A parcel sorting centre for jewellery and other small goods needs a fleet of small driverless robots, each with a tray that tips. A robot takes one item at a loading station, crosses a flat indoor mat and tips the item into a chute beside its path. The aisles and the deck above the loading stations limit its size.

The operator runs and repairs the fleet itself. A worn wheel must be changed with the body closed, and people stay off the mat while robots run. Lint and packaging dust are everywhere.

The mat carries 13.56 MHz RFID tags, and fleet control is by radio. Existing docks have two sprung fingers, 6 mm wide, at 27.6 and 37.4 mm above the mat. They meet the robot's tail up to 15 mm off centre and supply 25 A at 8.1 V.

| Need | Target or limit |
|---|---|
| Volume | 1,000 robots a year |
| Item | up to 1.5 kg, 150 x 140 mm lying flat, anywhere in the tray |
| Size when travelling | at most 270 long, 235 wide, 150 mm high |
| Mass, empty | at most 3 kg |
| Speed | 3 m/s |
| Acceleration, loaded | at least 1.5 m/s² |
| Tipping stroke | at most 0.5 s |
| Sliding off | with friction up to 0.8 |
| Chute edge | 45 mm high, 10 mm from the robot's side |
| Steps in the mat | up to 2.5 mm |
| Running time | 4 h |
| Charging time | at most 10 min |
| Stop from 3 m/s, loaded, on lost radio, hung controller or lost supply | within 2.5 m |

---

Positions are in mm from the floor under the middle of the axle. The robot drives toward -y and tips toward -x.

**1. What the limits mean**

With an estimated 2.6 kg empty, the loaded robot is 4.1 kg. Friction of 0.8 needs a slope of at least 39° (arctan 0.8). The 150 mm height is the hard limit, because wheels, battery, electronics and tray are stacked inside it.

**2. Tip to one side and turn the robot**

A tray pivoted in its middle could serve both sides. At 40°, however, its 105 mm half-width drops 67 mm. Over a deck at 82, the floor alone would then stand at 149, before any wall. A tray that tips one way can lie close to the deck, and the robot turns on the spot to face the chute.

The tray has three walls and an open lip. Its floor leans 7.5° back, so in travel the item tends toward the back wall. A 60° stroke ends at 52.5° down.

**3. Put the pivot below the deck**

The pivot is at x -70, z 52. The tray's edge rib stays 46.6 from it and the deck's outer edge is 44.8 away, so the tray rolls round the edge with 1.8 to spare. With the pivot at z 70, those distances become 28.8 and 35.9, and the tray strikes the deck.

A through shaft at z 52 would cut the right motor's hub flange, whose top is at 56. Each of two 6 mm aluminium arms therefore has its own F686 bearing, and the tray ties the arms together. Steel posts join arms to tray, and the arms rise through slots in the deck. At rest the arms lie on rubber pads, which keep a dropped item off the servo's gears.

**4. Tip with a crank and rod**

A small dense item at the foot of the back slope, x 58, sets the load: 14.7 N x 0.128 m, plus 0.15 N m for the tray, gives 2.0 N m. A servo on the pivot would need all of that, against 0.9 N m rated.

A 26 mm crank and a 93 mm rod push on a pin 52 from the pivot. The rod force is 2.03 / 0.052 = 39 N, so the crank never needs more than 39 x 0.026 = 1.0 N m to lift it slowly. The servo stalls at 2.4 N m. The small excess over its rating lasts only part of a stroke. Its current limit is set at 1.1 N m.

**5. Drive the wheels directly**

At 3 m/s a 72 mm wheel turns at 796 rpm. A gearmotor behind each wheel would have only 40 mm before it met the 100 mm wide battery. A 50 mm outer-rotor motor nests partly inside the wheel instead.

- **Force:** two motors at 0.15 N m give 0.30 / 0.036 = 8.3 N.
- **Voltage:** 83 rad/s x 0.05 + 3 A x 0.5 ohm = 5.7 V, from a 7.2 V pack.
- **Bearings:** a wheel carries up to 30 N as the item leaves over the lip. That acts 31 from the inner 688 bearing and puts 30 x 31 / 22.5 = 41 N on the outer one.

**6. One rigid castor and one sprung**

Four rigid contacts could leave a drive wheel in the air. The front castor is rigid and touches 83 ahead of the axle. The rear one touches 101 behind it and is pressed down with 3.5 N.

Take 1.5 kg at 80 ahead and 80 to one side, with the robot's own mass over the axle. The front castor carries (14.7 x 80 + 3.5 x 101) / 83 = 18.4 N, and the lighter drive wheel keeps 3.1 N. With the castor 57 ahead, that wheel would lift.

**7. A pack that takes a fast charge**

Ordinary lithium-ion cells charged at 1 C need about an hour. A lithium titanate pack of 2.9 Ah takes 25 A, so 2.9 / 25 h = 7 min. It is charged in place through two brass strips at the tail, each 41 long. They are dead until the pack detects the dock.

**8. A steel deck inside a plastic body**

A flat 2 mm steel chassis carries motors, end frames, servo and battery, so the alignment of the drive doesn't depend on the shells. The ABS shells meet at z 44. Walls round the wheel wells hold back lint. The tag reader sits 13.5 above the mat, in a 66 x 42 window of the steel.

**9. Leads and stopping**

No lead runs to the tray; a Hall switch on the rear frame senses a magnet in the arm. All leads except the charging pair plug in at the edges of the main board, and the upper shell carries none.

The motor bridges drive only while the controller holds a run signal. Otherwise they short the windings. Damping is 2 x 0.05² / 0.5 / 0.036² = 7.7 N s/m, so the loaded robot rolls 4.1 x 3 / 7.7 = 1.6 m.

**Making, at 1,000 a year**

- **Shells, tray, battery stops, contact carrier:** injection moulded, with draft.
- **Chassis, frames, brackets:** S355 sheet, laser-cut, bent where needed and zinc plated. The holes for pivots and motor hubs are reamed after bending.
- **Arms, crank, rod:** laser-cut flat, with reamed holes.
- **Wheel discs, hubs, caps, axles, posts, sleeves, pins, castor guide:** turned.
- **Tyres:** polyurethane moulded onto the discs over a ridge.
- **Small pieces:** battery strap (aluminium) laser-cut and bent, charging strips (brass) laser-cut, castor spring coiled, foam pads die-cut, FR4 boards etched and placed.
- **Bought:** motor parts, servo, pack, reader, range sensor, castors, bearings, switches and fasteners.

**Assembly**

1. Build each motor and its encoder onto a bracket on the bench.
2. Fit arms, posts and captive screws to the end frames, and crank and rod to the servo bracket.
3. Screw frames and servo bracket to the chassis.
4. Screw reader and range sensor into the tub, then lower the chassis in.
5. Drop the drives over their studs. Add contacts, battery, strap and main board.
6. Fit the upper shell, then the tray. Its four captive screws are driven through holes in the belly, and the rod's pin from the front.
7. Fit castors from below and wheels from the sides.

**Service**

A wheel comes off with three screws and a castor with two, with the body shut. Opening the body means removing the tray first.

**Check against the brief**

- **Volume:** met; no process above is strained by 1,000 sets.
- **Item size:** met. The flat floor is about 180 wide and 163 long, and still 154 long at the item's corners.
- **Payload anywhere:** met when standing, at 3.1 N on the lighter wheel, or about 2 N with a small item right on the lip's front corner. Grip there is to be tested. When 1.5 kg slides out at a front corner of the lip, 14.7 x 128 / 97.5 = 19 N outweighs the 18 N on both wheels, so the far wheel lifts slightly. The rear spring must be softened: at 1.5 N it would leave 23 N on the wheels, against about 21 N once the tipped tray's own weight is added; then to be tested.
- **Size:** met, at 241 x 210 x 131. Tipped, the tray reaches about 243 high.
- **Mass:** 2.6 kg estimated; to be weighed.
- **Speed:** met, by the voltage above.
- **Acceleration:** met with the item at the middle of the back wall. With about 0.8 N of drag, (8.3 - 0.8) / 4.1 = 1.8 m/s². With 1.5 kg in a front corner the lighter wheel may slip; to be tested.
- **Stroke:** 132° at 400°/s takes 0.33 s unloaded. Near 1.0 N m the servo slows to about 400 x (1 - 1.0 / 2.4) = 233°/s, and 0.5 s needs 264. The loaded stroke must be worked out, then tested, above all with a heavy item lodged on the back slope.
- **Sliding off:** met, 52.5° against 39°.
- **Chute edge:** met. The lip ends 31 outside the body, with its underside at z 50. At its rounded ends it is still 14 outside, and higher.
- **Steps:** the front castor on 2.5 compresses the rear one by 2.5 x 101 / 83 = 3.0 of its 4 mm. Geometry met; shock at speed to be tested. Climbing from a standstill with a heavy item over the castor takes 18.4 x 0.88 = 16 N, or friction of 0.9 at the drive wheels. A larger castor wheel or a run-up must be settled, then tested.
- **Running time:** 7.2 x 2.9 / 5 W = 4.2 h. Only 4% is in hand, with none for ageing cells. The 5 W average is to be tested; above 5.2 W the pack must grow.
- **Charging:** 7 min at full current; the slower end of the charge, near 8.1 V, and heating of the leads to be tested.
- **Dock:** met. The strips reach 20.5 either side, and the fingers need 18.
- **Tags:** not shown. At 3 m/s the reader's 26 mm pass a tag in 9 ms; the time for one read must be worked out.
- **Stop:** 1.6 m calculated, up to 2.0 m estimated with delays and bridge losses; to be tested, above all with a heavy item far forward, which leaves only 18 N on the drive wheels, and less as braking shifts weight forward. The friction this needs must be worked out first.
- **Closed-body repairs:** met; the 72 mm wheel passes the 83 mm arch.

**Weak spots, accepted or open**

- The deck slots are open to dust, which is everywhere here. This isn't settled: brush seals must be added, and aren't in the model yet.
- Shorted windings slow the robot but don't hold it on a slope.
- The closing tray can pinch, and only the servo's current limit restrains it. That is acceptable only with people off the mat. Repairers also switch robots on by hand, and a servo live from that moment could close the tray on their fingers. A transistor on the main board therefore keeps the servo's supply off from switch-on, and the controller turns it on only when fleet control starts the robot. The operating instructions, still to be written, must allow that start only on a cleared mat.
- A heavy item at the tail bottoms the rear spring and pitches the robot about 2°.

design.py (build123d, millimetres) builds the pieces and their assembly, and ends with product, the parts list, where each made piece names the folder of its shop programs. Its other words: bodies: what moves as one, the first standing still; joins: how the copies of a body hold; joints: a tree, each at 0 in the pose drawn; lifted: off the floor for this move; stops: copies that meet at the end of a range; loops: pins that close a linkage; rolls: how it runs on the floor; springs: their two ends; cables: drawn only; order: each copy with the way it comes from, and how far; show: about six seconds of the product at work; along: threaded on before the wire is fixed; carries: the load of its use; yearly: how many are made in a year; spec: the ratings, loads, sizes and flows of such a product; drives: what moves each axis; tools: tool points with their payload. Part 1 of 3:

FILE: design.py
"""Compact tilt-tray sorting robot: two direct-drive wheels, two castors, and a tray that a servo tips to one side.

The origin is on the floor under the middle of the axle. The robot drives toward -y and tips toward -x.
"""

from functools import cache
from math import acos, atan2, cos, degrees, hypot, radians, sin, tan

from build123d import *


# ---------------------------------------------------------------- shells
BODY_R, BODY_HALF = 120.5, 105  # a circle cut by two flats, at the seam
BELLY_Z, SEAM_Z, DECK_Z = 7, 44, 82
STEP_Y, STEP_Z = 72.5, 75.5  # the deck steps down at the tail
WALL, FLOOR, DRAFT, EDGE_R, CORNER_BLEND = 3, 2.5, 1, 2, 4
RAMP_Y, RAMP_ANGLE = 74, 5  # the belly rises to nose and tail
LAP, LAP_WALL, LAP_PLAY = 2, 1.3, 0.2
ARCH_HALF, ARCH_TOP, ARCH_WALL = 41.5, 75, 4.3
GUARD_X, GUARD_Y, GUARD_WALL, GUARD_HOLE_R = 87, 47, 1.4, 27  # walls round the wheel wells
EYE_W, EYE_LOW, EYE_HIGH = 5, 39.5, 49  # the slot in the nose
NOTCH_ANGLES, NOTCH_R, NOTCH_W, NOTCH_Z, NOTCH_BLEND = (-57.5, -122.5, 34, 146), 114, 8.5, 72.5, 0.8
PILLAR_D = 8
SLOT_W, SLOT_FROM, SLOT_TO, ROD_SLOT_TO = 9.5, -75.5, 53.5, 10
PIN_HOLE_X, PIN_HOLE_YS, PIN_HOLE_D = 97.5, (35, 55.5), 2
PAD_X, PAD_SIZE, PAD_HIGH = 81, (30, 64), 1.2  # the raised name pad
SWITCH_AT, SWITCH_OPENING = (81, 53), (5.5, 10.5)
INSERT_D, ACCESS_D, CASTOR_HOLE_D = 4, 9, 41

# ---------------------------------------------------------------- tray
TRAY_WALL, TRAY_SLOPE, TRAY_FLOOR_Z = 2.2, 7.5, 95  # the floor's top over the origin
LIP_X, BACK_X, KNEE_X = -104, 105, 59.5
RIM_Z, RIM_SLOPE = 125, 3
BACK_SLOPE, BACK_R, BACK_LEAN = 33, 22, 5
TRAY_HALF, TRAY_SPLAY = 97.5, 5  # half the width at RIM_Z
LIP_R, CORNER_X, CORNER_R = 122.5, 9, 108  # the arcs of the corners at RIM_Z: the lip's about the origin, the back's about CORNER_X
WALL_END_X, WALL_END_R = -68.5, 14
RIB_DEEP, RIB_WALL, RIB_INSET, TRAY_GAP = 3, 1.4, 2, 1.5
POST_XS, ARM_Y, POST_D = (-19, 34), 82, 7
BOSS_Z, BOSS_D, BOSS_FLARE, KEEL_Z = 84.2, 8.4, 1.7, 86
BOSS_PAD_D, BOSS_PAD_DEEP = 17, 4.5  # the round pad that each boss stands on
ROD_Y, CHEEK_GAP, CHEEK_WALL, CHEEK_XS = -33.5, 5.6, 1.8, (-42, 36)
TRAY_PIN, PIN_D, PIN_BOSS, SADDLE_GAP = (-35, 90.5), 4, (8, 3.6), 0.3
TRAY_INSERT, TRAY_PILOT, PIN_INSERT = 6, 2, 4  # the inserts' lengths, and how far those in the bosses stand out as pilots
BEAM_XS, BEAM_YS = (-41.5, -4), (-50, 0)  # the beams that spread the rod's push, and where they are deepest

# ---------------------------------------------------------------- wheels
AXLE_Z, WHEEL_W, WHEEL_X = 36, 14, 104.5  # the tyre's radius, its width and its outer face
TYRE_SHOULDER, TYRE_CROWN = 2, 0.2
DISC_D, DISH_DS, DISH_DEEP = 58, (53, 31), 3
DISC_BORE, DISC_WEB, KEY_W, KEY_HIGH = 52, 3.5, 4, 1
WHEEL_PCD, WHEEL_SCREW_ANGLE = 19, 23
PILOT_D, PILOT_DEEP = 10, 2
M3_CLEAR, M3_SINK_D = 3.4, 6.7

# ---------------------------------------------------------------- what the tub carries
CHASSIS_Z = 14
CHASSIS_SCREWS = [(x, y) for x in (-75, 75) for y in (-50, 50)]
CASTOR_YS = (-91, 93)  # far enough out that a parcel in a corner of the tray doesn't tip the robot
EYE_Y, EYE_SEAT, EYE_EAR = -110.3, 22, 1.6
EYE_SCREWS = [(-13, EYE_Y), (13, EYE_Y)]
READER_Z, READER_SIZE, READER_SCREWS = 13.5, (44, 26), [(-18, -9), (18, -9), (-18, 9), (18, 9)]
DOCK_HALF, DOCK_Z, DOCK_Y, DOCK_WALL, DOCK_FLANGE = 26, 21, 110.3, 2, 31
STRIP_SIZE, STRIP_ZS, STUD_X, SPACER_D = (41, 8, 1.5), (27.6, 37.4), 15.5, 5
BARRIER_WALL, BARRIER_HIGH, BARRIER_XS = 1.3, 3.5, (12, 26)  # the ribs between the two poles
CHARGE_PLUG_AT, XT60, XT60_WALL, XT60_PITCH = (26, 42), (8.2, 15.6), 0.8, 7.2  # x and z; its section, the socket's wall, its poles
XT60_SOCKET, XT60_GRIP = 7, 12  # how far socket and plug stand out

# ---------------------------------------------------------------- chassis and frames
SHEET, BEND_R, CLINCH_D = 2, 2, 4.2
TURN = BEND_R + SHEET  # a bend's outer radius
CHASSIS_TOP, CHASSIS_HALF, CHASSIS_WAIST = CHASSIS_Z + SHEET, (82, 68), (60, 27)
READER_WINDOW, GROMMET_AT, GROMMET, THROAT_W, THROAT_ANGLE = (66, 42), (58, 33), (6, 8, 11), 5.5, -55
FRAME_Y, FRAME_FOOT_Y, FRAME_SCREW_Y, FRAME_SCREW_XS = 72, 56, 61.5, (-54, -27, 48)
FRAME_XS, FRAME_WAIST, FRAME_CLIP = (-62, 54), 27.5, (-30, 46)
SHELF_ZS, SHELF_HALF, SHELF_EAR = (33, 47), 14.5, 19  # the castors' shelves, front and rear
REST_X, REST_HALF, REST_Z, REST_PAD = 47, 7, 60, (8, 3)
HOME_X, HOME_SCREW_ZS = -47, (42, 51)
BATTERY_SIZE, BATTERY_Y, PAD_GAP, FOAM_SIZE, FOAM_R = (100, 70, 42.5), 18, 2, (10, 64, 3), 2
BATTERY_Z = CHASSIS_TOP + PAD_GAP
STOP_SIZE, STOP_WALL, STOP_PLAY = (12, 64, 14), 1.8, 0.2  # the plastic angles that the pack stands on and between
STOP_PEG_D, STOP_PEGS = 4, [(44.5, -24), (44.5, 24)]  # from the battery's middle
STRAP_W, STRAP_IN, STRAP_SCREW, STRAP_END = 30, 35.5, 45.2, 50  # the last three from the battery's middle
BOARD_Z, BOARD_T = 66, 1.6
BOARD_SCREWS = [(-40, -22), (40, -22), (-66, 53), (66, 53)]
BOARD_HALF, BOARD_YS, WING_XS, WING_Y = 46, (-26.5, 60), (-71, 85), 44

# ---------------------------------------------------------------- wheel motors; z runs outward from the motor bracket
MOTOR_X, FLANGE_HALF, FLANGE_TOP = 66, 26, 57
FOOT_END, FOOT_YS, FOOT_STUD, FOOT_HOLE_D = 81, (29, 43), (75.5, 36), 3.2
HUB_PILOT, HUB_FLANGE, HUB_SHOULDER_D, HUB_BORE, HUB_END, MOTOR_PCD = 22, (40, 4), 24, 13.5, 25.5, 32
STATOR_D, STATOR_BORE, STATOR_Z, STATOR_TEETH, COIL_END = 42, 20, (10.5, 23.5), 18, 2.3
DRUM_D, DRUM_BORE, DRUM_FROM, POLES, AIR_GAP = 50, 47, 9.5, 20, 0.4
CAP_Z = (27, 30, 32)  # its inner face, the drum's end, the wheel's seat
WHEEL_BEARING = (8, 16, 5)  # 688
AXLE_END, MAGNET, MAGNET_SEAT, WAVE_HIGH = -7, (6, 2.5), 2, 0.8
ENCODER_Z, ENCODER_SCREW, ENCODER_HALF, ENCODER_YS = -10, 24, 28, (-8, 14)
PRESS, RING_FIT, SLIP, GLUE_GAP = 0.05, 0.01, 0.05, 0.1  # on the diameter
LEAD_IN = 0.3  # the chamfer of whatever enters a bore

# ---------------------------------------------------------------- tilt mechanism
PIVOT, TILT = (-70, 52), 60
PIVOT_BEARING, BEARING_FLANGE = (6, 13, 5), (15, 1.1)  # F686
BEARING_WASHER = (3.2, 9, 0.8)  # ISO 7093; one at each end of the pivot's screw, to span the bearing's bore and the frame's hole
ARM_T, ARM_HUB_R, ARM_NECK, ARM_ZS, ARM_KNEE_X, ARM_TAIL_X = 6, 9.5, 11, (63, 75), -25, 49.5
POST_BORE, POST_SEAT_D, POST_SEAT = 3.2, 4.4, 4  # the seat takes a post's spigot in the arm
POST_MOUTH_D = 5  # it clears the knurl of the tray's insert, which is 4.6 across at most
TRAY_SCREW = (25, 6, 2.2)  # captive: length, thread, neck
HOME_MAGNET = (4, 6)
SERVO_AT, SERVO_CASE, SERVO_TOP_Y, SERVO_EAR_Y = (20, 50), (40, 20, 38), -45.5, -54
SERVO_X, SERVO_HOLES, HORN_D, HORN_T, HORN_PCD = SERVO_AT[0] - 10, (48, 10), 20, 3, 14
BRACKET_XS, BRACKET_TOP, BRACKET_PORTAL, BRACKET_FOOT_Y, BRACKET_SCREWS = (-31, 46), 65, (20, 31), -39.5, [(-25.5, -44), (40.5, -44)]
LINK_T, CRANK_R, CRANK_Y, ROD_L, ROD_KNEE, ROD_W, ROD_EYE_R = 3, 26, -37.5, 93, (78, -11), 7, 5
BUSH, ROD_WASHER = (4, 5.5, 4), (4.1, 5.6, 0.6)
PIN_HEAD, PIN_KEY, PIN_RELIEF, PIN_NOSE = (6, 3), 2.5, (2.3, 1), 1.5
RIVET_D, RIVET_HEAD = 5, (6.5, 0.8)

# ---------------------------------------------------------------- castors
CASTOR_WHEEL, CASTOR_TRAIL, STEM_D, COLLAR_Z = (20, 9), 8, 6, 27
CASTOR_PLATE, CASTOR_SCREW_X = (34, 18), 13
CASTOR_DROP, CASTOR_LIFT = 2, 4  # the rear one is sprung; the drive wheels stay loaded with the front one on a step of 3
SPRING_D, SPRING_WIRE, SPRING_FITTED, SPRING_FREE, SPRING_COILS = 12.6, 0.8, 14, 22, 5
GUIDE_DS, GUIDE_BORE = (10, 33, 12), STEM_D + 0.1  # nose, flange and body
GUIDE_ZS = (COLLAR_Z + CASTOR_LIFT, COLLAR_Z + SPRING_FITTED, SHELF_ZS[1] - SHEET, 63)

# ---------------------------------------------------------------- sockets on the main board's edges: x, y, and the way they face
POWER_SOCKET = (-BOARD_HALF, 33, 180)
MOTOR_SOCKETS = [(BOARD_HALF, 15, 0), (-BOARD_HALF, 15, 180)]
ENCODER_SOCKETS = [(BOARD_HALF, 0, 0), (-BOARD_HALF, 0, 180)]
SERVO_SOCKET, EYE_SOCKET = (28.5, BOARD_YS[0], -90), (16, BOARD_YS[0], -90)
READER_SOCKET, HOME_SOCKET = (BOARD_HALF, 35.5, 0), (-28, BOARD_YS[1], 90)


def slope(angle):
    return tan(radians(angle))


def polar(r, angle, centre=(0, 0)):
    return centre[0] + r * cos(radians(angle)), centre[1] + r * sin(radians(angle))


def at_y(y):
    """A plane across the robot, with x to the right and z up; it faces the nose."""
    return Plane.XZ.offset(-y)


def outline(points):
    """A closed outline through (x, y) or (x, y, corner radius)."""
    with BuildSketch() as sketch:
        with BuildLine():
            Polyline([p[:2] for p in points], close=True)
        make_face()
        for x, y, r in (p for p in points if len(p) == 3 and p[2]):
            fillet(sketch.vertices().sort_by_distance((x, y, 0))[0], r)
    face = sketch.face()
    return face if face.normal_at().Z > 0 else -face


def mirrored(half):
    """The whole of an outline whose right half is given."""
    return [*half, *((-p[0], *p[1:]) for p in reversed(half))]


def prism(points, plane, length, both=False, taper=0):
    with BuildPart() as body:
        with BuildSketch(plane):
            add(outline(points))
        extrude(amount=length, both=both, taper=taper)
    return body.part


def turned(points):
    """A round body about z, from its section in (radius, z)."""
    with BuildPart() as body:
        with BuildSketch(Plane.XZ):
            add(outline(points))
        revolve(axis=Axis.Z)
    return body.part


def peg(d, z0, z1, draft=DRAFT):
    """A round boss or core pin that is d across at z0 and grows by its draft toward z1."""
    return turned([(0, z0), (d / 2, z0), (d / 2 + abs(z1 - z0) * slope(draft), z1), (0, z1)])


def blade(length, wall, z0, z1, draft=0.5):
    """A rib along x that is wall thick at its edge z0 and grows toward its root z1."""
    grow = 2 * abs(z1 - z0) * slope(draft)
    with BuildPart() as rib:
        with BuildSketch(Plane.XY.offset(z0)):
            Rectangle(length, wall)
        with BuildSketch(Plane.XY.offset(z1)):
            Rectangle(length + grow, wall + grow)
        loft()
    return rib.part


@cache
def hull(inset, z0, z1, edge=0):
    """The body's plan, inset from its skin, from z0 to z1; it draws in toward z1, where its edge is rounded."""
    way = 1 if z1 > z0 else -1
    inset += way * (z0 - SEAM_Z) * slope(DRAFT)
    with BuildPart() as body:
        with BuildSketch(Plane((0, 0, z0), (1, 0, 0), (0, 0, way))) as plan:
            Circle(BODY_R - inset)
            Rectangle(2 * (BODY_HALF - inset), 3 * BODY_R, mode=Mode.INTERSECT)
            fillet([v for v in plan.vertices() if abs(v.Y) > 1], CORNER_BLEND)
        extrude(amount=abs(z1 - z0), taper=DRAFT)
        if edge:
            fillet(body.faces().sort_by(Axis.Z)[-1 if way > 0 else 0].edges(), edge)
    return body.part


def eye(end):
    """The half of the nose's slot that lies in one shell, open to the seam."""
    way = 1 if end > SEAM_Z else -1
    start = SEAM_Z - way * (LAP + 1)
    half = [(EYE_W / 2 + 0.1, start), (EYE_W / 2 - 0.05, end, EYE_W / 2 - 0.15)]
    return prism(mirrored(half), at_y(-BODY_R + WALL), WALL + 1, both=True)


def guard(root):
    """The lint guard round the left wheel's well in one shell, from the seam to its root."""
    edge = SEAM_Z + (0.2 if root > SEAM_Z else -0.2)
    far = BODY_HALF - WALL / 2 - 0.9
    with BuildPart() as walls:
        with Locations(Location((GUARD_X, 0), 90)):
            add(blade(2 * GUARD_Y + GUARD_WALL, GUARD_WALL, edge, root))
        with Locations([((GUARD_X + far) / 2, y) for y in (-GUARD_Y, GUARD_Y)]):
            add(blade(far - GUARD_X, GUARD_WALL, edge, root))
        top = AXLE_Z + (GUARD_HOLE_R if root > SEAM_Z else 1 - GUARD_HOLE_R)
        start = SEAM_Z + (-1 if root > SEAM_Z else 1)
        corner = 18 if root > SEAM_Z else GUARD_HOLE_R - 2
        add(prism(mirrored([(GUARD_HOLE_R + 0.6, start), (GUARD_HOLE_R, top, corner)]), Plane.YZ.offset(GUARD_X), 3, both=True), mode=Mode.SUBTRACT)
    return walls.part


def jamb(root):
    """The left wall is thicker round the wheel's arch, from the seam to its root."""
    with BuildPart() as wall:
        with Locations(Location((BODY_HALF - ARCH_WALL + 1, 0), 90)):
            add(blade(2 * GUARD_Y, 2, SEAM_Z, root, DRAFT))
    return wall.part


def notch(grow=0, z=NOTCH_Z):
    """The pocket for a shell screw, on the +x axis; grown, it is the wall round that pocket."""
    with BuildPart() as pocket:
        with BuildSketch(Plane.XY.offset(DECK_Z + 1)):
            with Locations((NOTCH_R + 8, 0)):
                SlotCenterToCenter(16, NOTCH_W + 0.7 + 2 * grow)
        extrude(amount=z - DECK_Z - 1, taper=2)
    return pocket.part


def step(inset):
    """What the step in the deck takes off the tail, outside or inside."""
    y, z = STEP_Y - inset, STEP_Z - inset
    return prism([(y, z, 0.5 + inset / 2), (BODY_R + 5, z), (BODY_R + 5, DECK_Z + 1), (y - (DECK_Z + 1 - z) * slope(2), DECK_Z + 1)], Plane.YZ, BODY_R, both=True)


@cache
def upper_skin():
    """The upper shell's outside: deck, step, name pad and screw notches."""
    with BuildPart() as deck:
        add(hull(0, SEAM_Z, DECK_Z, EDGE_R))
        add(step(0), mode=Mode.SUBTRACT)
        add([notch().rotate(Axis.Z, angle) for angle in NOTCH_ANGLES], mode=Mode.SUBTRACT)
        fillet([e for e in deck.edges(Select.NEW) if (e @ 0.5).Z > NOTCH_Z + 1], NOTCH_BLEND)
        with BuildSketch(Plane.XY.offset(DECK_Z)):
            with Locations((PAD_X, 0)):
                RectangleRounded(*PAD_SIZE, 1.5)
        extrude(amount=PAD_HIGH, taper=10)
    return deck.part


@cache
def make_upper_shell():
    ceiling = DECK_Z - WALL
    notches = [polar(NOTCH_R, angle) for angle in NOTCH_ANGLES]
    with BuildPart() as room:
        add(hull(WALL, SEAM_Z - LAP - 1, ceiling, 1))
        add(step(WALL), mode=Mode.SUBTRACT)
        with BuildSketch(Plane.XY.offset(ceiling)):  # the wall follows the name pad
            with Locations((PAD_X, 0)):
                RectangleRounded(PAD_SIZE[0] - WALL, PAD_SIZE[1] - WALL, 3)
        extrude(amount=PAD_HIGH, taper=45)
        # the notches' walls, and tubes down to the tub's pillars
        add([notch(2, NOTCH_Z - WALL).rotate(Axis.Z, angle) for angle in NOTCH_ANGLES], mode=Mode.SUBTRACT)
        with Locations(notches):
            add(peg(PILLAR_D - 0.4, SEAM_Z, NOTCH_Z - 1, 0.5), mode=Mode.SUBTRACT)
        with PolarLocations(0, 2):
            add([guard(ceiling + PAD_HIGH + 0.5), jamb(ceiling + 0.5)], mode=Mode.SUBTRACT)
        with Locations([((SLOT_FROM + SLOT_TO) / 2, y) for y in (SLOT_W - ARM_Y - 2, ROD_Y - SLOT_W)]):  # ribs beside the slots
            add(blade(SLOT_TO - SLOT_FROM, 1.4, ceiling - 4, ceiling + 1), mode=Mode.SUBTRACT)
    with BuildPart() as lap:  # the lip that locates it in the tub
        add(hull(WALL - LAP_WALL, SEAM_Z, SEAM_Z - LAP))
        with Locations([at + (SEAM_Z,) for at in notches]):
            Cylinder(PILLAR_D, 3 * LAP, mode=Mode.SUBTRACT)
        with Locations((0, BODY_R, SEAM_Z)):
            Box(2 * DOCK_FLANGE + 10, 30, 3 * LAP, mode=Mode.SUBTRACT)
        with Locations((0, 0, SEAM_Z)):
            Box(3 * BODY_R, 2 * GUARD_Y + 4, 3 * LAP, mode=Mode.SUBTRACT)
    with BuildPart() as openings:
        for side in (1, -1):  # wheel arches
            with BuildSketch(Plane.YZ.offset(side * BODY_HALF)):
                with BuildLine():
                    ThreePointArc((-ARCH_HALF, SEAM_Z), (0, ARCH_TOP), (ARCH_HALF, SEAM_Z))
                    Polyline((ARCH_HALF, SEAM_Z), (0, SEAM_Z - 1), (-ARCH_HALF, SEAM_Z))
                make_face()
            extrude(amount=ARCH_WALL + 2, both=True)
        add(eye(EYE_HIGH))
        # slots for the arms and the push rod
        for y, end, top in ((-ARM_Y, SLOT_TO, DECK_Z), (ARM_Y, SLOT_TO, STEP_Z), (ROD_Y, ROD_SLOT_TO, DECK_Z)):
            with BuildSketch(Plane.XY.offset(top - WALL - 0.5)):
                with Locations(((SLOT_FROM + end) / 2, y)):
                    SlotOverall(end - SLOT_FROM + 0.1, SLOT_W + 0.1)
            extrude(amount=WALL + 1, taper=DRAFT)
        with Locations([(x * PIN_HOLE_X, s * y) for x in (-1, 1) for s in (-1, 1) for y in PIN_HOLE_YS]):
            add(peg(PIN_HOLE_D, DECK_Z + 0.5, ceiling - 0.5))
        with BuildSketch(Plane.XY.offset(ceiling - 0.5)):
            with Locations(SWITCH_AT):
                RectangleRounded(*SWITCH_OPENING, 0.6)
        extrude(amount=WALL + 1, taper=DRAFT)
        with Locations(notches):
            add(peg(M3_CLEAR, NOTCH_Z + 0.1, SEAM_Z - 1, 0.5))
    with BuildPart() as shell:
        add([upper_skin(), lap.part])
        add(room.part, mode=Mode.SUBTRACT)
        add(openings.part, mode=Mode.SUBTRACT)
    return shell.part


def tub(inset, floor, top, edge):
    """The lower shell's outside or its room: the plan on a belly that rises to nose and tail."""
    rise = (BODY_R + 5 - RAMP_Y) * slope(RAMP_ANGLE)
    with BuildPart() as body:
        add(hull(inset, top, 0))
        add(prism(mirrored([(RAMP_Y, floor, 100), (BODY_R + 5, floor + rise), (BODY_R + 5, top + 1)]), Plane.YZ, BODY_R, both=True), mode=Mode.INTERSECT)
        belly = [f for f in body.faces() if f.normal_at().Z < -0.9]
        fillet([e for e in body.edges() if sum(e in f.edges() for f in belly) == 1], edge)
    return body.part


@cache
def lower_skin():
    """The lower shell's outside, with its wheel wells and the cores under its pillars."""
    with BuildPart() as skin:
        add(tub(0, BELLY_Z, SEAM_Z, EDGE_R))
        well = [(GUARD_X + 1.6, -ARCH_HALF - 0.7, 2), (BODY_R, -ARCH_HALF - 0.7), (BODY_R, ARCH_HALF + 0.7), (GUARD_X + 1.6, ARCH_HALF + 0.7, 2)]
        with PolarLocations(0, 2):
            add(prism(well, Plane.XY.offset(BELLY_Z - 1), SEAM_Z, taper=DRAFT), mode=Mode.SUBTRACT)
        with Locations([polar(NOTCH_R, angle) for angle in NOTCH_ANGLES]):
            add(peg(4.2, SEAM_Z - 11, 0, 0.5), mode=Mode.SUBTRACT)
    return skin.part


@cache
def make_lower_shell():
    floor, root = BELLY_Z + FLOOR, BELLY_Z + 1
    pillars = [polar(NOTCH_R, angle) for angle in NOTCH_ANGLES]
    with BuildPart() as rebate:  # for the upper shell's lip
        add(hull(WALL - LAP_WALL - LAP_PLAY, SEAM_Z + 1, SEAM_Z - LAP - LAP_PLAY))
        with Locations((0, 0, SEAM_Z)):
            Box(3 * BODY_R, 2 * GUARD_Y + 3, 4 * LAP, mode=Mode.SUBTRACT)
        with Locations((0, BODY_R, SEAM_Z)):
            Box(2 * DOCK_FLANGE + 8, 30, 4 * LAP, mode=Mode.SUBTRACT)
    with BuildPart() as fittings:
        with Locations(pillars):
            add(peg(PILLAR_D, SEAM_Z, root, 0.5))
        with PolarLocations(0, 2):
            add([guard(root), jamb(root)])
        with Locations(CHASSIS_SCREWS):
            add(peg(PILLAR_D, CHASSIS_Z, root))
        with Locations(READER_SCREWS):
            add(peg(5, READER_Z, root))
        with Locations(EYE_SCREWS):
            add(peg(4.6, EYE_SEAT, root, 0.5))
        with Locations([(0, y) for y in (-52, 52)]):  # floor ribs
            add(blade(150, 1.4, CHASSIS_Z - 2.2, root))
        for side in (-1, 1):  # the pockets that take the contact carrier's flange
            with Locations((side * (DOCK_FLANGE - 1.2), DOCK_Y - 1.1)):
                add(blade(6.4, 1.4, SEAM_Z - 2, root))
            with Locations(Location((side * (DOCK_FLANGE + 1.2), DOCK_Y + 2.3), 90)):
                add(blade(7.6, 1.4, SEAM_Z - 2.5, root))
    with BuildPart() as room:
        add([tub(WALL, floor, SEAM_Z + 1, 1), rebate.part])
        add(fittings.part, mode=Mode.SUBTRACT)
    with BuildPart() as openings:
        add(eye(EYE_LOW))
        # window for the charging contacts
        add(prism(mirrored([(DOCK_HALF + 0.25, DOCK_Z), (DOCK_HALF + 0.65, SEAM_Z + 1)]), at_y(BODY_R + 1), 9))
        # openings for the castors, and for the driver that reaches the tray's screws
        with Locations([(0, y) for y in CASTOR_YS]):
            add(peg(CASTOR_HOLE_D, 0, floor + 5))
        with Locations([(x, y) for x in POST_XS for y in (-ARM_Y, ARM_Y)]):
            add(peg(ACCESS_D, 0, floor + 3))
        # seats for heat-set inserts, and pilot holes for the screws of reader and range sensor
        with Locations([at + (SEAM_Z,) for at in pillars]):
            Cylinder(INSERT_D / 2, 2 * 8.5)
        with Locations([at + (CHASSIS_Z,) for at in CHASSIS_SCREWS]):
            Cylinder(INSERT_D / 2, 2 * 5.2)
        with Locations([at + (READER_Z,) for at in READER_SCREWS] + [at + (EYE_SEAT,) for at in EYE_SCREWS]):
            Cylinder(0.85, 2 * (READER_Z - BELLY_Z))
    with BuildPart() as shell:
        add(lower_skin())
        add(room.part, mode=Mode.SUBTRACT)
        add(openings.part, mode=Mode.SUBTRACT)
    return shell.part


def tray_z(x, below=0):
    """The height of the tray's floor at x, or of a plane that lies below it."""
    return TRAY_FLOOR_Z - below - x * slope(TRAY_SLOPE)


def rim_z(x):
    return RIM_Z + x * slope(RIM_SLOPE)


def scoop(inset, edge):
    """The tray's outside (inset 0) or its hollow (inset TRAY_WALL), taken up past the rim."""
    top = rim_z(BACK_X) + 10
    start = LIP_X - (30 if inset else 0)
    knee = KNEE_X - inset * slope((BACK_SLOPE + TRAY_SLOPE) / 2 - TRAY_SLOPE)
    knee_z = tray_z(knee, TRAY_WALL - inset)
    back = lambda z: BACK_X - inset + (z - rim_z(BACK_X)) * slope(BACK_LEAN)
    rise = (back(knee_z) - knee) / (1 / slope(BACK_SLOPE) - slope(BACK_LEAN))
    side = [(start, tray_z(start, TRAY_WALL - inset)), (knee, knee_z, 6 - inset), (back(knee_z + rise), knee_z + rise, BACK_R - inset), (back(top), top), (start - 0.6, top)]
    half = lambda z: TRAY_HALF - inset + (z - RIM_Z) * slope(TRAY_SPLAY)
    with BuildPart() as body:
        add(prism(side, Plane.XZ, BODY_R, both=True))
        add(prism(mirrored([(half(DECK_Z), DECK_Z), (half(top + 1), top + 1)]), Plane.YZ, 2 * BODY_R, both=True), mode=Mode.INTERSECT)
        for x, r, way in [(CORNER_X, CORNER_R, -1), *([] if inset else [(0, LIP_R, 1)])]:
            with BuildSketch(Plane.XY.offset(top + 2)):
                with Locations((x + way * BODY_R / 2, 0)):
                    SlotCenterToCenter(BODY_R, 2 * (r - inset + (top + 2 - RIM_Z) * slope(TRAY_SPLAY)))
            extrude(amount=DECK_Z - top - 2, taper=TRAY_SPLAY, mode=Mode.INTERSECT)
        # the edges along the foot of the walls
        floor = [f for f in body.faces() if abs(f.normal_at().Y) < 1e-6 and f.normal_at().Z < -0.2]
        fillet([e for e in body.edges() if sum(e in f.edges() for f in floor) == 1 and abs((e @ 0.5).Y) > 70 and (e @ 0.5).X < KNEE_X - 10 and (inset == 0 or e.geom_type == GeomType.LINE)], edge)
    return body.part


@cache
def over_rim():
    """All that lies above the tray's lip, the rounded ends of its walls and its rim."""
    lean = WALL_END_X + (rim_z(WALL_END_X) - tray_z(WALL_END_X)) * slope(BACK_LEAN)
    far = 1.5 * BODY_R
    return prism([(-far, tray_z(-far)), (WALL_END_X, tray_z(WALL_END_X), 1.5), (lean, rim_z(lean), WALL_END_R), (far, rim_z(far)), (far, far), (-far, far)], Plane.XZ, far, both=True)


def skirt(inset):
    """The plan of the rib under the tray's edge."""
    with BuildSketch() as plan:
        Circle(LIP_R - 1.8 - inset)
        lip, knee = LIP_X + inset, KNEE_X + 2 - inset
        half = lambda x: TRAY_HALF + (tray_z(x) - RIM_Z) * slope(TRAY_SPLAY) - inset - 0.4
        add(outline([(lip, -half(lip)), (knee, -half(knee), 7 - inset), (knee, half(knee), 7 - inset), (lip, half(lip))]), mode=Mode.INTERSECT)
    return plan.face()


def tray_beam(x):
    """A rib across the tray that is deepest at the push rod."""
    shallow, end = tray_z(x, TRAY_WALL + RIB_DEEP - 0.5), ARM_Y + 7.5
    with BuildPart() as beam:
        with Locations(Location((x, 0), 90)):
            add(blade(2 * end, RIB_WALL, KEEL_Z, RIM_Z))
        add(prism([(-end - 1, shallow), *((y, KEEL_Z + 0.2, 20) for y in BEAM_YS), (end + 1, shallow), (end + 1, RIM_Z), (-end - 1, RIM_Z)], Plane.YZ, BODY_R, both=True), mode=Mode.INTERSECT)
    return beam.part


@cache
def tray_moulding():
    under = lambda below, over: prism([(x, tray_z(x, z)) for x, z in ((-BODY_R, below), (BODY_R, below), (BODY_R, over), (-BODY_R, over))], Plane.XZ, BODY_R, both=True)
    with BuildPart() as ribs:
        with BuildSketch(Plane.XY.offset(DECK_Z + TRAY_GAP)):
            add(skirt(RIB_INSET))
            add(skirt(RIB_INSET + RIB_WALL), mode=Mode.SUBTRACT)
            with Locations([(x, 0) for x in (-60, *POST_XS)]):  # cross ribs
                Rectangle(RIB_WALL, 2 * ARM_Y + 15)
            with Locations((POST_XS[0], ROD_Y)):
                Rectangle(10, CHEEK_GAP + CHEEK_WALL, mode=Mode.SUBTRACT)
        extrude(amount=30)
        add(under(TRAY_WALL + RIB_DEEP, TRAY_WALL - 1), mode=Mode.INTERSECT)
    with BuildPart() as keels:
        for y in (-ARM_Y, ARM_Y):
            with Locations((sum(POST_XS) / 2, y)):
                add(blade(POST_XS[1] - POST_XS[0], RIB_WALL, KEEL_Z, RIM_Z))
            for x in POST_XS:  # bosses that flare into their pads
                r, top = BOSS_D / 2, max(tray_z(x, TRAY_WALL + BOSS_PAD_DEEP), BOSS_Z + 2)
                with Locations((x, y)):
                    add(turned([(0, BOSS_Z), (r, BOSS_Z), (r + 0.1, max(top - 3.5, BOSS_Z + 0.6), 1.5), (r + BOSS_FLARE, top), (r + BOSS_FLARE + 0.2, top + 10), (0, top + 10)]))
        for side in (-1, 1):  # the cheeks that take the push rod's pin
            with Locations((sum(CHEEK_XS) / 2 - 5, ROD_Y + side * (CHEEK_GAP + CHEEK_WALL + 0.2) / 2)):
                add(blade(CHEEK_XS[1] - CHEEK_XS[0] + 10, CHEEK_WALL, KEEL_Z - 0.5, RIM_Z))
        with Locations((TRAY_PIN[0], ROD_Y + (CHEEK_GAP + PIN_BOSS[1] + 0.2) / 2)):  # the far one is thicker round the pin's insert
            add(blade(*PIN_BOSS, KEEL_Z - 0.5, RIM_Z))
        with Locations(Location((TRAY_PIN[0], ROD_Y), 90)):  # the saddle that brings the rod's eye in line with the pin's hole
            add(blade(CHEEK_GAP + 1, RIB_WALL, TRAY_PIN[1] + ROD_EYE_R + SADDLE_GAP, RIM_Z))
        with Locations((0, ROD_Y)):  # a lead-in for the eye
            add(prism(mirrored([(CHEEK_GAP / 2 + 1.2, KEEL_Z - 1), (CHEEK_GAP / 2 - 0.4, KEEL_Z + 2)]), Plane.YZ, BODY_R, both=True), mode=Mode.SUBTRACT)
        add(prism([(CHEEK_XS[0], KEEL_Z - 1), (CHEEK_XS[0] - 12, KEEL_Z + 20), (-BODY_R, KEEL_Z + 20), (-BODY_R, KEEL_Z - 1)], at_y(ROD_Y), 10, both=True), mode=Mode.SUBTRACT)
        add([tray_beam(x) for x in BEAM_XS])
        add(under(30, TRAY_WALL - 1), mode=Mode.INTERSECT)
    with BuildPart() as pads:  # rings, since a solid pad would sink
        r, grow = BOSS_PAD_D / 2, (RIM_Z - BOSS_Z) * slope(0.5)
        with Locations([(x, y) for x in POST_XS for y in (-ARM_Y, ARM_Y)]):
            add(turned([(r - 1, BOSS_Z + 0.3), (r, BOSS_Z + 0.3), (r + grow, RIM_Z), (r - 1 - grow, RIM_Z)]))
        add(under(TRAY_WALL + BOSS_PAD_DEEP, TRAY_WALL - 1), mode=Mode.INTERSECT)
    with BuildPart() as tray:
        add(scoop(0, 1.5))
        add(ribs.part)
        add(keels.part)
        add(pads.part)
        add(scoop(TRAY_WALL, 2), mode=Mode.SUBTRACT)
        add(over_rim(), mode=Mode.SUBTRACT)
        for x in POST_XS:  # the bosses are cored for heat-set inserts
            r, seat, top = INSERT_D / 2, BOSS_Z + TRAY_INSERT - TRAY_PILOT + 0.2, tray_z(x, TRAY_WALL - 0.5)
            with Locations([(x, y) for y in (-ARM_Y, ARM_Y)]):
                add(turned([(0, BOSS_Z), (r, BOSS_Z), (r, seat), (r - (top - seat) * slope(DRAFT), top), (0, top)]), mode=Mode.SUBTRACT)
    return tray.part


@cache
def make_tray():
    with BuildPart() as tray:
        add(tray_moulding())
        with BuildSketch(at_y(ROD_Y)):  # drilled through both cheeks
            with Locations(TRAY_PIN):
                Circle(PIN_D / 2)
        extrude(amount=CHEEK_GAP + CHEEK_WALL, both=True, mode=Mode.SUBTRACT)
    return tray.part


@cache
def make_wheel_disc():
    """About z, with its outer face at z = 0."""
    r, seat = DISC_D / 2, -DISH_DEEP - DISC_WEB
    key = [(r, -(WHEEL_W - KEY_W) / 2 + KEY_HIGH), (r + KEY_HIGH, -(WHEEL_W - KEY_W) / 2), (r + KEY_HIGH, -(WHEEL_W + KEY_W) / 2), (r, -(WHEEL_W + KEY_W) / 2 - KEY_HIGH)]
    with BuildPart() as disc:
        add(turned([(0, -DISH_DEEP), (DISH_DS[1] / 2, -DISH_DEEP), (DISH_DS[0] / 2, 0), (r, 0), *key, (r, -WHEEL_W), (DISC_BORE / 2 + 0.5, -WHEEL_W), (DISC_BORE / 2, 0.5 - WHEEL_W),
                    (DISC_BORE / 2, seat), (PILOT_D / 2 + 0.3, seat), (PILOT_D / 2, seat + 0.3), (PILOT_D / 2, seat + PILOT_DEEP), (0, seat + PILOT_DEEP)]))
        with Locations((0, 0, -DISH_DEEP)):
            with PolarLocations(WHEEL_PCD / 2, 3):
                CounterSinkHole(M3_CLEAR / 2, M3_SINK_D / 2, counter_sink_angle=90)
    return disc.part


@cache
def make_tyre():
    r = DISC_D / 2
    with BuildPart() as tyre:
        add(turned([(r - 1, 0), (AXLE_Z - TYRE_CROWN, 0, TYRE_SHOULDER), (AXLE_Z, -WHEEL_W / 2), (AXLE_Z - TYRE_CROWN, -WHEEL_W, TYRE_SHOULDER), (r - 1, -WHEEL_W)]))
        add(make_wheel_disc(), mode=Mode.SUBTRACT)
    return tyre.part


# ================================================================ sheet pieces
def bend(corner, far, end):
    """The section of a sheet that runs along the second axis to its outer corner, and is bent there to run along the first."""
    (u, v), du, dv = corner, SHEET if far > corner[0] else -SHEET, SHEET if end > corner[1] else -SHEET
    return [(u, v, TURN), (far, v), (far, v + dv), (u + du, v + dv, BEND_R), (u + du, end), (u, end)]


def holes(plane, places, d, reach):
    """Round holes through whatever lies within reach of the plane."""
    with BuildPart() as pins:
        with BuildSketch(plane):
            with Locations(places):
                Circle(d / 2)
        extrude(amount=reach, both=True)
    return pins.part


MOTOR_SCREWS = [polar(MOTOR_PCD / 2, 45 + 90 * k) for k in range(4)]
MOTOR_STUDS = [(side * FOOT_STUD[0], end * FOOT_STUD[1]) for side in (1, -1) for end in (-1, 1)]
ENCODER_SCREWS = [(-ENCODER_SCREW, 0), (ENCODER_SCREW, 0)]
CASTOR_SCREWS = [(-CASTOR_SCREW_X, 0), (CASTOR_SCREW_X, 0)]
FRAME_SCREWS = [(x, side * FRAME_SCREW_Y) for side in (-1, 1) for x in FRAME_SCREW_XS]
STRAP_SCREWS = [(0, BATTERY_Y + side * STRAP_SCREW) for side in (-1, 1)]
CHASSIS_NUTS = FRAME_SCREWS + BRACKET_SCREWS + STRAP_SCREWS
SERVO_SCREWS = [(SERVO_X + u * SERVO_HOLES[0] / 2, SERVO_AT[1] + v * SERVO_HOLES[1] / 2) for u in (-1, 1) for v in (-1, 1)]


@cache
def make_chassis():
    """A flat plate with a wing under each foot of the motor brackets."""
    (half_x, half_y), (waist_x, waist_y) = CHASSIS_HALF, CHASSIS_WAIST
    side = [(waist_x, waist_y, 2), (half_x, waist_y, 3), (half_x, FRAME_FOOT_Y, 6), (-FRAME_XS[0], half_y, 6)]
    with BuildPart() as chassis:
        with BuildSketch(Plane.XY.offset(CHASSIS_Z)):
            add(outline(mirrored([*((x, -y, *r) for x, y, *r in reversed(side)), *side])))
            RectangleRounded(*READER_WINDOW, 3, mode=Mode.SUBTRACT)
            with Locations(GROMMET_AT):  # open to the edge, so that the reader's lead is laid in sideways
                Circle(GROMMET[1] / 2, mode=Mode.SUBTRACT)
                Rectangle(GROMMET[2], THROAT_W, THROAT_ANGLE, (Align.MIN, Align.CENTER), Mode.SUBTRACT)
            with Locations(CHASSIS_SCREWS + BOARD_SCREWS):
                Circle(M3_CLEAR / 2, mode=Mode.SUBTRACT)
            with Locations(MOTOR_STUDS):
                Circle(3 / 2, mode=Mode.SUBTRACT)
            with Locations(CHASSIS_NUTS + [(side * x, BATTERY_Y + y) for side in (-1, 1) for x, y in STOP_PEGS]):
                Circle(CLINCH_D / 2, mode=Mode.SUBTRACT)
        extrude(amount=SHEET)
    return chassis.part


@cache
def make_motor_bracket():
    """Drawn on the left. It takes motor and encoder on the bench; its two feet then drop over the chassis' studs."""
    inner, outer = FOOT_YS
    portal = mirrored([(-inner, CHASSIS_TOP), (-inner, CHASSIS_TOP + TURN + 0.5, 0.4)])
    face = Plane.YZ.shift_origin((0, 0, AXLE_Z)).offset(MOTOR_X)
    with BuildPart() as bracket:
        add(prism(bend((MOTOR_X - SHEET, CHASSIS_TOP), FOOT_END, FLANGE_TOP + 1), Plane.XZ, BODY_R, both=True))
        add(prism([*portal, *mirrored([(outer, CHASSIS_TOP), (outer, CHASSIS_TOP + 2 * TURN, 6), (FLANGE_HALF, FLANGE_TOP, 10)])], Plane.YZ, BODY_R), mode=Mode.INTERSECT)
        add([holes(face, [(0, 0)], HUB_PILOT, 3), holes(face, MOTOR_SCREWS, M3_CLEAR, 3), holes(face, ENCODER_SCREWS, CLINCH_D, 3),
             holes(Plane.XY.offset(CHASSIS_TOP), MOTOR_STUDS[:2], FOOT_HOLE_D, 3)], mode=Mode.SUBTRACT)
    return bracket.part


def end_frame(castor_y, shelf_z, pilot, *step):
    """A cross wall, drawn at the tail, with its foot, an ear for the tray's pivot, a rest for the arm and a shelf for the castor; step raises its edge beside the ear."""
    (x0, z0), (left, right), post = PIVOT, FRAME_XS, REST_X - REST_HALF
    top, seat = z0 + 16, Plane((0, castor_y, shelf_z))
    upper = [*mirrored([(SHELF_HALF, FRAME_WAIST, 1), (SHELF_HALF, shelf_z - TURN)]), *step]
    wall = [(left, CHASSIS_TOP), (right, CHASSIS_TOP), (right, REST_Z - TURN), (post, REST_Z - TURN), (post, FRAME_WAIST, 4), *upper, (HOME_X + 9, upper[-1][1], 4), (HOME_X + 9, top, 4),
            (x0 + 8, top, 6), (x0 - 10, z0 + 6, 6), (x0 - 10, z0 - 8, 6), (left, CHASSIS_TOP + TURN + 6, 6)]
    with BuildPart() as rest:
        add(prism(bend((FRAME_Y - SHEET, REST_Z), BODY_R, REST_Z - TURN - 1), Plane.YZ.offset(REST_X), REST_HALF, both=True))
        add(prism([(right, 0), (right, ARM_Y + 6, 3), (post, ARM_Y + 6, 3), (post, 0)], Plane.XY, DECK_Z), mode=Mode.INTERSECT)
    with BuildPart() as shelf:  # its neck lets the driver pass to a tray screw
        add(prism(bend((FRAME_Y - SHEET, shelf_z), BODY_R, shelf_z - TURN - 0.3), Plane.YZ, SHELF_EAR, both=True))
        add(prism(mirrored([(SHELF_HALF, 0), (SHELF_HALF, castor_y - 8, 3), (SHELF_EAR, castor_y - 4, 3), (SHELF_EAR, castor_y + 10, 9)]), Plane.XY, DECK_Z), mode=Mode.INTERSECT)
        add([holes(seat, [(0, 0)], pilot, 3), holes(seat, CASTOR_SCREWS, CLINCH_D, 3)], mode=Mode.SUBTRACT)
    with BuildPart() as frame:
        add(prism(bend((FRAME_Y, CHASSIS_TOP), FRAME_FOOT_Y, top + 1), Plane.YZ, BODY_R, both=True))
        add(prism(wall, Plane.XZ, BODY_R, both=True), mode=Mode.INTERSECT)
        add([rest.part, shelf.part])
        add([holes(Plane.XY.offset(CHASSIS_TOP), [(x, FRAME_SCREW_Y) for x in FRAME_SCREW_XS], M3_CLEAR, 3), holes(at_y(FRAME_Y), [PIVOT], PIVOT_BEARING[0], 3)], mode=Mode.SUBTRACT)
    return frame.part


@cache
def make_rear_frame():
    with BuildPart() as frame:
        add(end_frame(CASTOR_YS[1], SHELF_ZS[1], GUIDE_DS[2] + 0.1))
        add([holes(Plane.XY.offset(CHASSIS_TOP), STRAP_SCREWS[1:], M3_CLEAR, 3), holes(at_y(FRAME_Y), [(HOME_X, z) for z in HOME_SCREW_ZS], CLINCH_D, 3)], mode=Mode.SUBTRACT)
    return frame.part


@cache
def make_front_frame():
    """Its edge steps up to take the clip for the range sensor's lead."""
    x, z = FRAME_CLIP
    with BuildPart() as frame:
        add(mirror(end_frame(-CASTOR_YS[0], SHELF_ZS[0], STEM_D + 0.2, (x + 6, FRAME_WAIST, 3), (x + 6, z, 2)), Plane.XZ, mode=Mode.PRIVATE))
    return frame.part


@cache
def make_servo_bracket():
    """It stands on two feet. Its window and holes suit a standard servo: case 40 x 20, holes 48 x 10."""
    (left, right), (half, high) = BRACKET_XS, BRACKET_PORTAL
    portal = mirrored([(-half, CHASSIS_TOP), (-half, high, 5)])
    with BuildPart() as bracket:
        add(prism(bend((SERVO_EAR_Y, CHASSIS_TOP), BRACKET_FOOT_Y, BRACKET_TOP + 1), Plane.YZ, BODY_R, both=True))
        add(prism([(left, CHASSIS_TOP), *portal, (right, CHASSIS_TOP), (right, BRACKET_TOP, 4), (left + 10, BRACKET_TOP, 4), (left, SERVO_AT[1] - 10, 20)], Plane.XZ, BODY_R, both=True), mode=Mode.INTERSECT)
        # the wider foot is cut away under the crank
        add(prism([(0, BRACKET_FOOT_Y - 6), (half + 6, BRACKET_FOOT_Y - 6), (half + 12, BRACKET_FOOT_Y), (0, BRACKET_FOOT_Y)], Plane.XY, high), mode=Mode.SUBTRACT)
        with BuildSketch(at_y(SERVO_EAR_Y)):
            with Locations((SERVO_X, SERVO_AT[1])):
                RectangleRounded(SERVO_CASE[0] + 0.6, SERVO_CASE[1] + 0.6, 1)
            with Locations(SERVO_SCREWS):
                Circle(M3_CLEAR / 2)
        extrude(amount=3, both=True, mode=Mode.SUBTRACT)
        add(holes(Plane.XY.offset(CHASSIS_TOP), BRACKET_SCREWS, M3_CLEAR, 3), mode=Mode.SUBTRACT)
    return bracket.part


@cache
def make_battery_strap():
    """A hat section over the battery. Its front foot stands on the chassis, at z = 0, and its rear foot on the frame's."""
    top = BATTERY_SIZE[2] + 2 * PAD_GAP
    leg = lambda way, z: [(way * y, *rest) for y, *rest in ((STRAP_IN, top, BEND_R), (STRAP_IN, z, TURN), (STRAP_END, z), (STRAP_END, z + SHEET), (STRAP_IN + SHEET, z + SHEET, BEND_R), (STRAP_IN + SHEET, top + SHEET, TURN))]
    with BuildPart() as strap:
        add(prism([*leg(1, SHEET), *reversed(leg(-1, 0))], Plane.YZ, STRAP_W / 2, both=True))
        add(holes(Plane.XY, [(0, -STRAP_SCREW), (0, STRAP_SCREW)], M3_CLEAR, 5), mode=Mode.SUBTRACT)
    return strap.part


@cache
def make_battery_stop():
    """An insulating angle under the pack's left end, about the pack's middle; it stands on z = 0, with two pegs in the chassis."""
    (wide, long, high), face = STOP_SIZE, BATTERY_SIZE[0] / 2 + STOP_PLAY
    with BuildPart() as stop:
        for x0, top in ((face - wide, PAD_GAP), (face, high)):
            with BuildSketch():
                with Locations((x0, 0)):
                    RectangleRounded(face + STOP_WALL - x0, long, 0.6, align=(Align.MIN, Align.CENTER))
            extrude(amount=top, taper=DRAFT)
        with Locations(STOP_PEGS):
            add(turned([(0, -SHEET), (STOP_PEG_D / 2 - 0.5, -SHEET), (STOP_PEG_D / 2 - 0.03, 0.5 - SHEET), (STOP_PEG_D / 2, 0), (0, 0)]))
    return stop.part


@cache
def make_battery_pad():
    """Self-adhesive foam under the strap; squeezed to PAD_GAP, it holds the pack down on its stops."""
    with BuildPart() as pad:
        with BuildSketch():
            RectangleRounded(*FOAM_SIZE[:2], FOAM_R)
        extrude(amount=FOAM_SIZE[2])
    return pad.part


# ================================================================ tilt mechanism
def reach(a, b, near, far):
    """The point that lies near from a and far from b, to the left of the way from a to b."""
    span = hypot(b[0] - a[0], b[1] - a[1])
    return polar(near, degrees(atan2(b[1] - a[1], b[0] - a[0])) + degrees(acos((near**2 + span**2 - far**2) / (2 * near * span))), a)


def heading(a, b):
    return degrees(atan2(b[1] - a[1], b[0] - a[0]))


PIN_ARM = hypot(TRAY_PIN[0] - PIVOT[0], TRAY_PIN[1] - PIVOT[1])
CRANK_PIN = reach(SERVO_AT, TRAY_PIN, CRANK_R, ROD_L)  # at rest; at both ends the stroke has over 1 mm in hand
CRANK_PIN_TIPPED = reach(SERVO_AT, polar(PIN_ARM, heading(PIVOT, TRAY_PIN) + TILT, PIVOT), CRANK_R, ROD_L)
CRANK_SWING = (heading(SERVO_AT, CRANK_PIN) - heading(SERVO_AT, CRANK_PIN_TIPPED)) % 360
ARM_SEAT = PIVOT_BEARING[1] - RING_FIT
NECK_ANGLE = heading(PIVOT, (ARM_KNEE_X, sum(ARM_ZS) / 2))
HOME_MAGNET_AT = (HOME_X - PIVOT[0], (HOME_X - PIVOT[0]) * slope(NECK_ANGLE))

@cache
def arm_blank():
    """The arm's outline, about its pivot."""
    low, high = (z - PIVOT[1] for z in ARM_ZS)
    tail, lift = ARM_TAIL_X - PIVOT[0], ARM_NECK / 2 / cos(radians(NECK_ANGLE))
    with BuildSketch() as blank:
        add(outline([(0, -lift), ((low + lift) / slope(NECK_ANGLE), low, 6), (tail, low, 1), (tail, high, 4), ((high - lift) / slope(NECK_ANGLE), high, 3), (0, lift)]))
        Circle(ARM_HUB_R)
        fillet([v for v in blank.vertices() if abs(hypot(v.X, v.Y) - ARM_HUB_R) < 0.01 and v.X > 0], 6)
    return blank.face()


@cache
def make_tray_arm():
    with BuildPart() as arm:
        extrude(arm_blank(), ARM_T, dir=(0, 0, 1))
        with Locations((0, 0, ARM_T)):
            Hole(ARM_SEAT / 2)
        chamfer([e for e in arm.edges().filter_by(GeomType.CIRCLE) if abs(e.radius - ARM_SEAT / 2) < 0.01], LEAD_IN)
        with Locations(HOME_MAGNET_AT + (ARM_T,)):
            Hole((HOME_MAGNET[0] + GLUE_GAP) / 2)
        with Locations([Plane((x - PIVOT[0], ARM_ZS[1] - PIVOT[1], ARM_T / 2), z_dir=(0, 1, 0)) for x in POST_XS]):  # a post's seat, and the M3 that keeps its screw captive
            CounterBoreHole(3 / 2, POST_SEAT_D / 2, POST_SEAT + 0.5, ARM_ZS[1] - ARM_ZS[0])
    return arm.part


def shaft(steps, bore=0):
    """The section of a turned piece from its steps (diameter, from z, to z), with lead-ins at both ends."""
    points = [(d / 2, z) for d, z0, z1 in steps for z in (z0, z1)]
    (r0, z0), (r1, z1) = points[0], points[-1]
    return [(bore / 2, z0), (r0 - LEAD_IN, z0), (r0, z0 + LEAD_IN), *points[1:-1], (r1, z1 - LEAD_IN), (r1 - LEAD_IN, z1), (bore / 2, z1)]


POST_L = BOSS_Z - ARM_ZS[1]
PIVOT_STAND = ARM_Y - ARM_T / 2 - BEARING_FLANGE[1] - FRAME_Y  # from the frame to the bearing
CRANK_COLLAR = ROD_Y - BUSH[2] / 2 - ROD_WASHER[2] - CRANK_Y
TRAY_PIN_GRIP = CHEEK_GAP + CHEEK_WALL + 0.5
FAR_CHEEK_Y = ROD_Y + CHEEK_GAP / 2
E_CLIPS = {3.2: (7, 0.6), 5: (11, 0.7), 7: (14, 0.9)}  # DIN 6799, by groove: outside, thickness


def clip_groove(d, z, way=1):
    """The step that takes a DIN 6799 clip."""
    return (d, *sorted((z, z + way * (E_CLIPS[d][1] + 0.05))))


CRANK_GROOVE = clip_groove(3.2, CRANK_COLLAR + ROD_WASHER[2] + BUSH[2])
PIN_GROOVE = (PIN_RELIEF[0], TRAY_PIN_GRIP, TRAY_PIN_GRIP + PIN_RELIEF[1])
PIN_TIP = TRAY_PIN_GRIP + PIN_INSERT + 0.5  # where the thread ends


@cache
def make_tray_post():
    """Its spigot is bonded in the arm; its mouth takes the tray's pilot."""
    mouth = POST_MOUTH_D / 2
    outside = shaft([(POST_SEAT_D - GLUE_GAP / 2, -POST_SEAT, 0), (POST_D, 0, POST_L)], POST_BORE)[:-1]
    with BuildPart() as post:
        add(turned([*outside, (mouth + LEAD_IN, POST_L), (mouth, POST_L - LEAD_IN), (mouth, POST_L - TRAY_PILOT), (POST_BORE / 2, POST_L - TRAY_PILOT)]))
    return post.part


@cache
def make_pivot_sleeve():
    d, _, width = PIVOT_BEARING
    with BuildPart() as sleeve:
        add(turned(shaft([(d - SLIP, 0.2 - SHEET, 0), (11, 0, PIVOT_STAND - 1), (8, PIVOT_STAND - 1, PIVOT_STAND), (d, PIVOT_STAND, PIVOT_STAND + width - 0.2)], 3.2)))
    return sleeve.part


def crank_pin(*stub):
    _, start, end = CRANK_GROOVE
    with BuildPart() as pin:
        add(turned(shaft([*stub, (7, 0, CRANK_COLLAR), (PIN_D - SLIP, CRANK_COLLAR, start), CRANK_GROOVE, (PIN_D - SLIP, end, end + 1.2)])))
    return pin.part


@cache
def make_crank_pin():
    """As riveted into the crank."""
    return crank_pin((RIVET_HEAD[0], -LINK_T - RIVET_HEAD[1], -LINK_T), (RIVET_D, -LINK_T, 0))


def tray_pin_section():
    _, start, end = PIN_GROOVE
    shank = shaft([(PIN_HEAD[0], -PIN_HEAD[1], 0), (PIN_D - SLIP, 0, start)])[:-1]
    return [*shank, (PIN_RELIEF[0] / 2, start), (PIN_RELIEF[0] / 2, end), (3 / 2, end), (3 / 2, PIN_TIP), (0.5, PIN_TIP + PIN_NOSE), (0, PIN_TIP + PIN_NOSE)]


@cache
def make_tray_pin():
    """A shoulder screw, M3 in the far cheek's insert; its pointed nose finds cheek and bush, and a straight key drives it from the front."""
    with BuildPart() as pin:
        add(turned(tray_pin_section()))
        with BuildSketch(Plane.XY.offset(-PIN_HEAD[1])):
            RegularPolygon(PIN_KEY / 2, 6, major_radius=False)
        extrude(amount=PIN_HEAD[1] - 1, mode=Mode.SUBTRACT)
        with Locations((0, 0, -1)):  # room for the broach's chips
            Cylinder(PIN_KEY / 2, 1, mode=Mode.SUBTRACT)
    return pin.part


HORN_SCREWS = [polar(HORN_PCD / 2, 45 + 90 * k) for k in range(4)]


@cache
def make_crank():
    hub, tip = HORN_D / 2 + 2, RIVET_D / 2 + LINK_T
    angle = degrees(acos((hub - tip) / CRANK_R))
    with BuildPart() as crank:
        with BuildSketch():
            with BuildLine():
                ThreePointArc(polar(hub, angle), (-hub, 0), polar(hub, -angle))
                Line(polar(hub, -angle), polar(tip, -angle, (CRANK_R, 0)))
                ThreePointArc(polar(tip, -angle, (CRANK_R, 0)), (CRANK_R + tip, 0), polar(tip, angle, (CRANK_R, 0)))
                Line(polar(tip, angle, (CRANK_R, 0)), polar(hub, angle))
            make_face()
            Circle(5.2 / 2, mode=Mode.SUBTRACT)  # for the horn's boss
            with Locations(HORN_SCREWS):
                Circle(M3_CLEAR / 2, mode=Mode.SUBTRACT)
            with Locations((CRANK_R, 0)):
                Circle(RIVET_D / 2, mode=Mode.SUBTRACT)
        extrude(amount=LINK_T, dir=(0, 0, 1))
    return crank.part


@cache
def make_push_rod():
    """Cranked, so that it lies between the tray's cheeks and dives through the slot."""
    with BuildPart() as rod:
        with BuildSketch():
            with BuildLine() as middle:
                FilletPolyline((0, 0), ROD_KNEE, (ROD_L, 0), radius=9)
            SlotArc(middle.wire(), ROD_W)
            with Locations((0, 0), (ROD_L, 0)):
                Circle(ROD_EYE_R)
                Circle(BUSH[1] / 2, mode=Mode.SUBTRACT)
        extrude(amount=LINK_T, dir=(0, 0, 1))
    return rod.part


# ================================================================ wheel motors
@cache
def make_stator_hub():
    """It carries the stator outside and two 688 bearings inside."""
    seat, width = (WHEEL_BEARING[1] - RING_FIT) / 2, WHEEL_BEARING[2]
    outside = shaft([(HUB_PILOT - SLIP, -SHEET, 0), (HUB_FLANGE[0], 0, HUB_FLANGE[1]), (HUB_SHOULDER_D, HUB_FLANGE[1], STATOR_Z[0]), (STATOR_BORE - SLIP, STATOR_Z[0], HUB_END)], 2 * (seat + LEAD_IN))
    inside = [(seat, HUB_END - LEAD_IN), (seat, HUB_END - width), (HUB_BORE / 2, HUB_END - width), (HUB_BORE / 2, width - SHEET), (seat, width - SHEET), (seat, LEAD_IN - SHEET)]
    with BuildPart() as hub:
        add(turned(outside + inside))
        add(holes(Plane.XY, MOTOR_SCREWS, 3, HUB_FLANGE[1]), mode=Mode.SUBTRACT)  # M3
    return hub.part


@cache
def make_rotor_cap():
    """It closes the magnet drum, and takes the wheel on three M3."""
    z0, z1, z2 = CAP_Z
    with BuildPart() as cap:
        add(turned([*shaft([(DRUM_BORE - SLIP, z0, z1), (DRUM_D, z1, z2)], PILOT_D)[1:], (PILOT_D / 2, z0 + LEAD_IN), (PILOT_D / 2 + LEAD_IN, z0)]))
        with Locations((0, 0, z2)):
            with PolarLocations(WHEEL_PCD / 2, 3):
                Hole(3 / 2)
    return cap.part


AXLE_GROOVE = clip_groove(7, -SHEET - WAVE_HIGH, -1)


@cache
def make_axle():
    """Its outer end is the wheel's pilot; its inner end holds the encoder's magnet. The bearings slide on it until the wave washer preloads them; retaining compound then stops them creeping."""
    d, pocket = WHEEL_BEARING[0], (MAGNET[0] + GLUE_GAP) / 2
    steps = [(d - SLIP, AXLE_END, AXLE_GROOVE[1]), AXLE_GROOVE, (d - 2 * RING_FIT, AXLE_GROOVE[2], HUB_END), (10, HUB_END, HUB_END + 0.5), (12, HUB_END + 0.5, CAP_Z[0]),
             (PILOT_D + PRESS, CAP_Z[0], CAP_Z[2] - 0.8), (PILOT_D - SLIP, CAP_Z[2] - 0.3, CAP_Z[2] + PILOT_DEEP - 0.3)]
    with BuildPart() as axle:
        add(turned([(0, AXLE_END + MAGNET_SEAT), (pocket, AXLE_END + MAGNET_SEAT), (pocket, AXLE_END), *shaft(steps)[1:]]))
    return axle.part


def ring(bore, d, z0, z1):
    with BuildPart() as body:
        with BuildSketch(Plane.XY.offset(z0)):
            Circle(d / 2)
            if bore:
                Circle(bore / 2, mode=Mode.SUBTRACT)
        extrude(amount=z1 - z0)
    return body.part


TOOTH_W, YOKE_R, SHOE_R = 2, 12.3, STATOR_D / 2 - 1.2
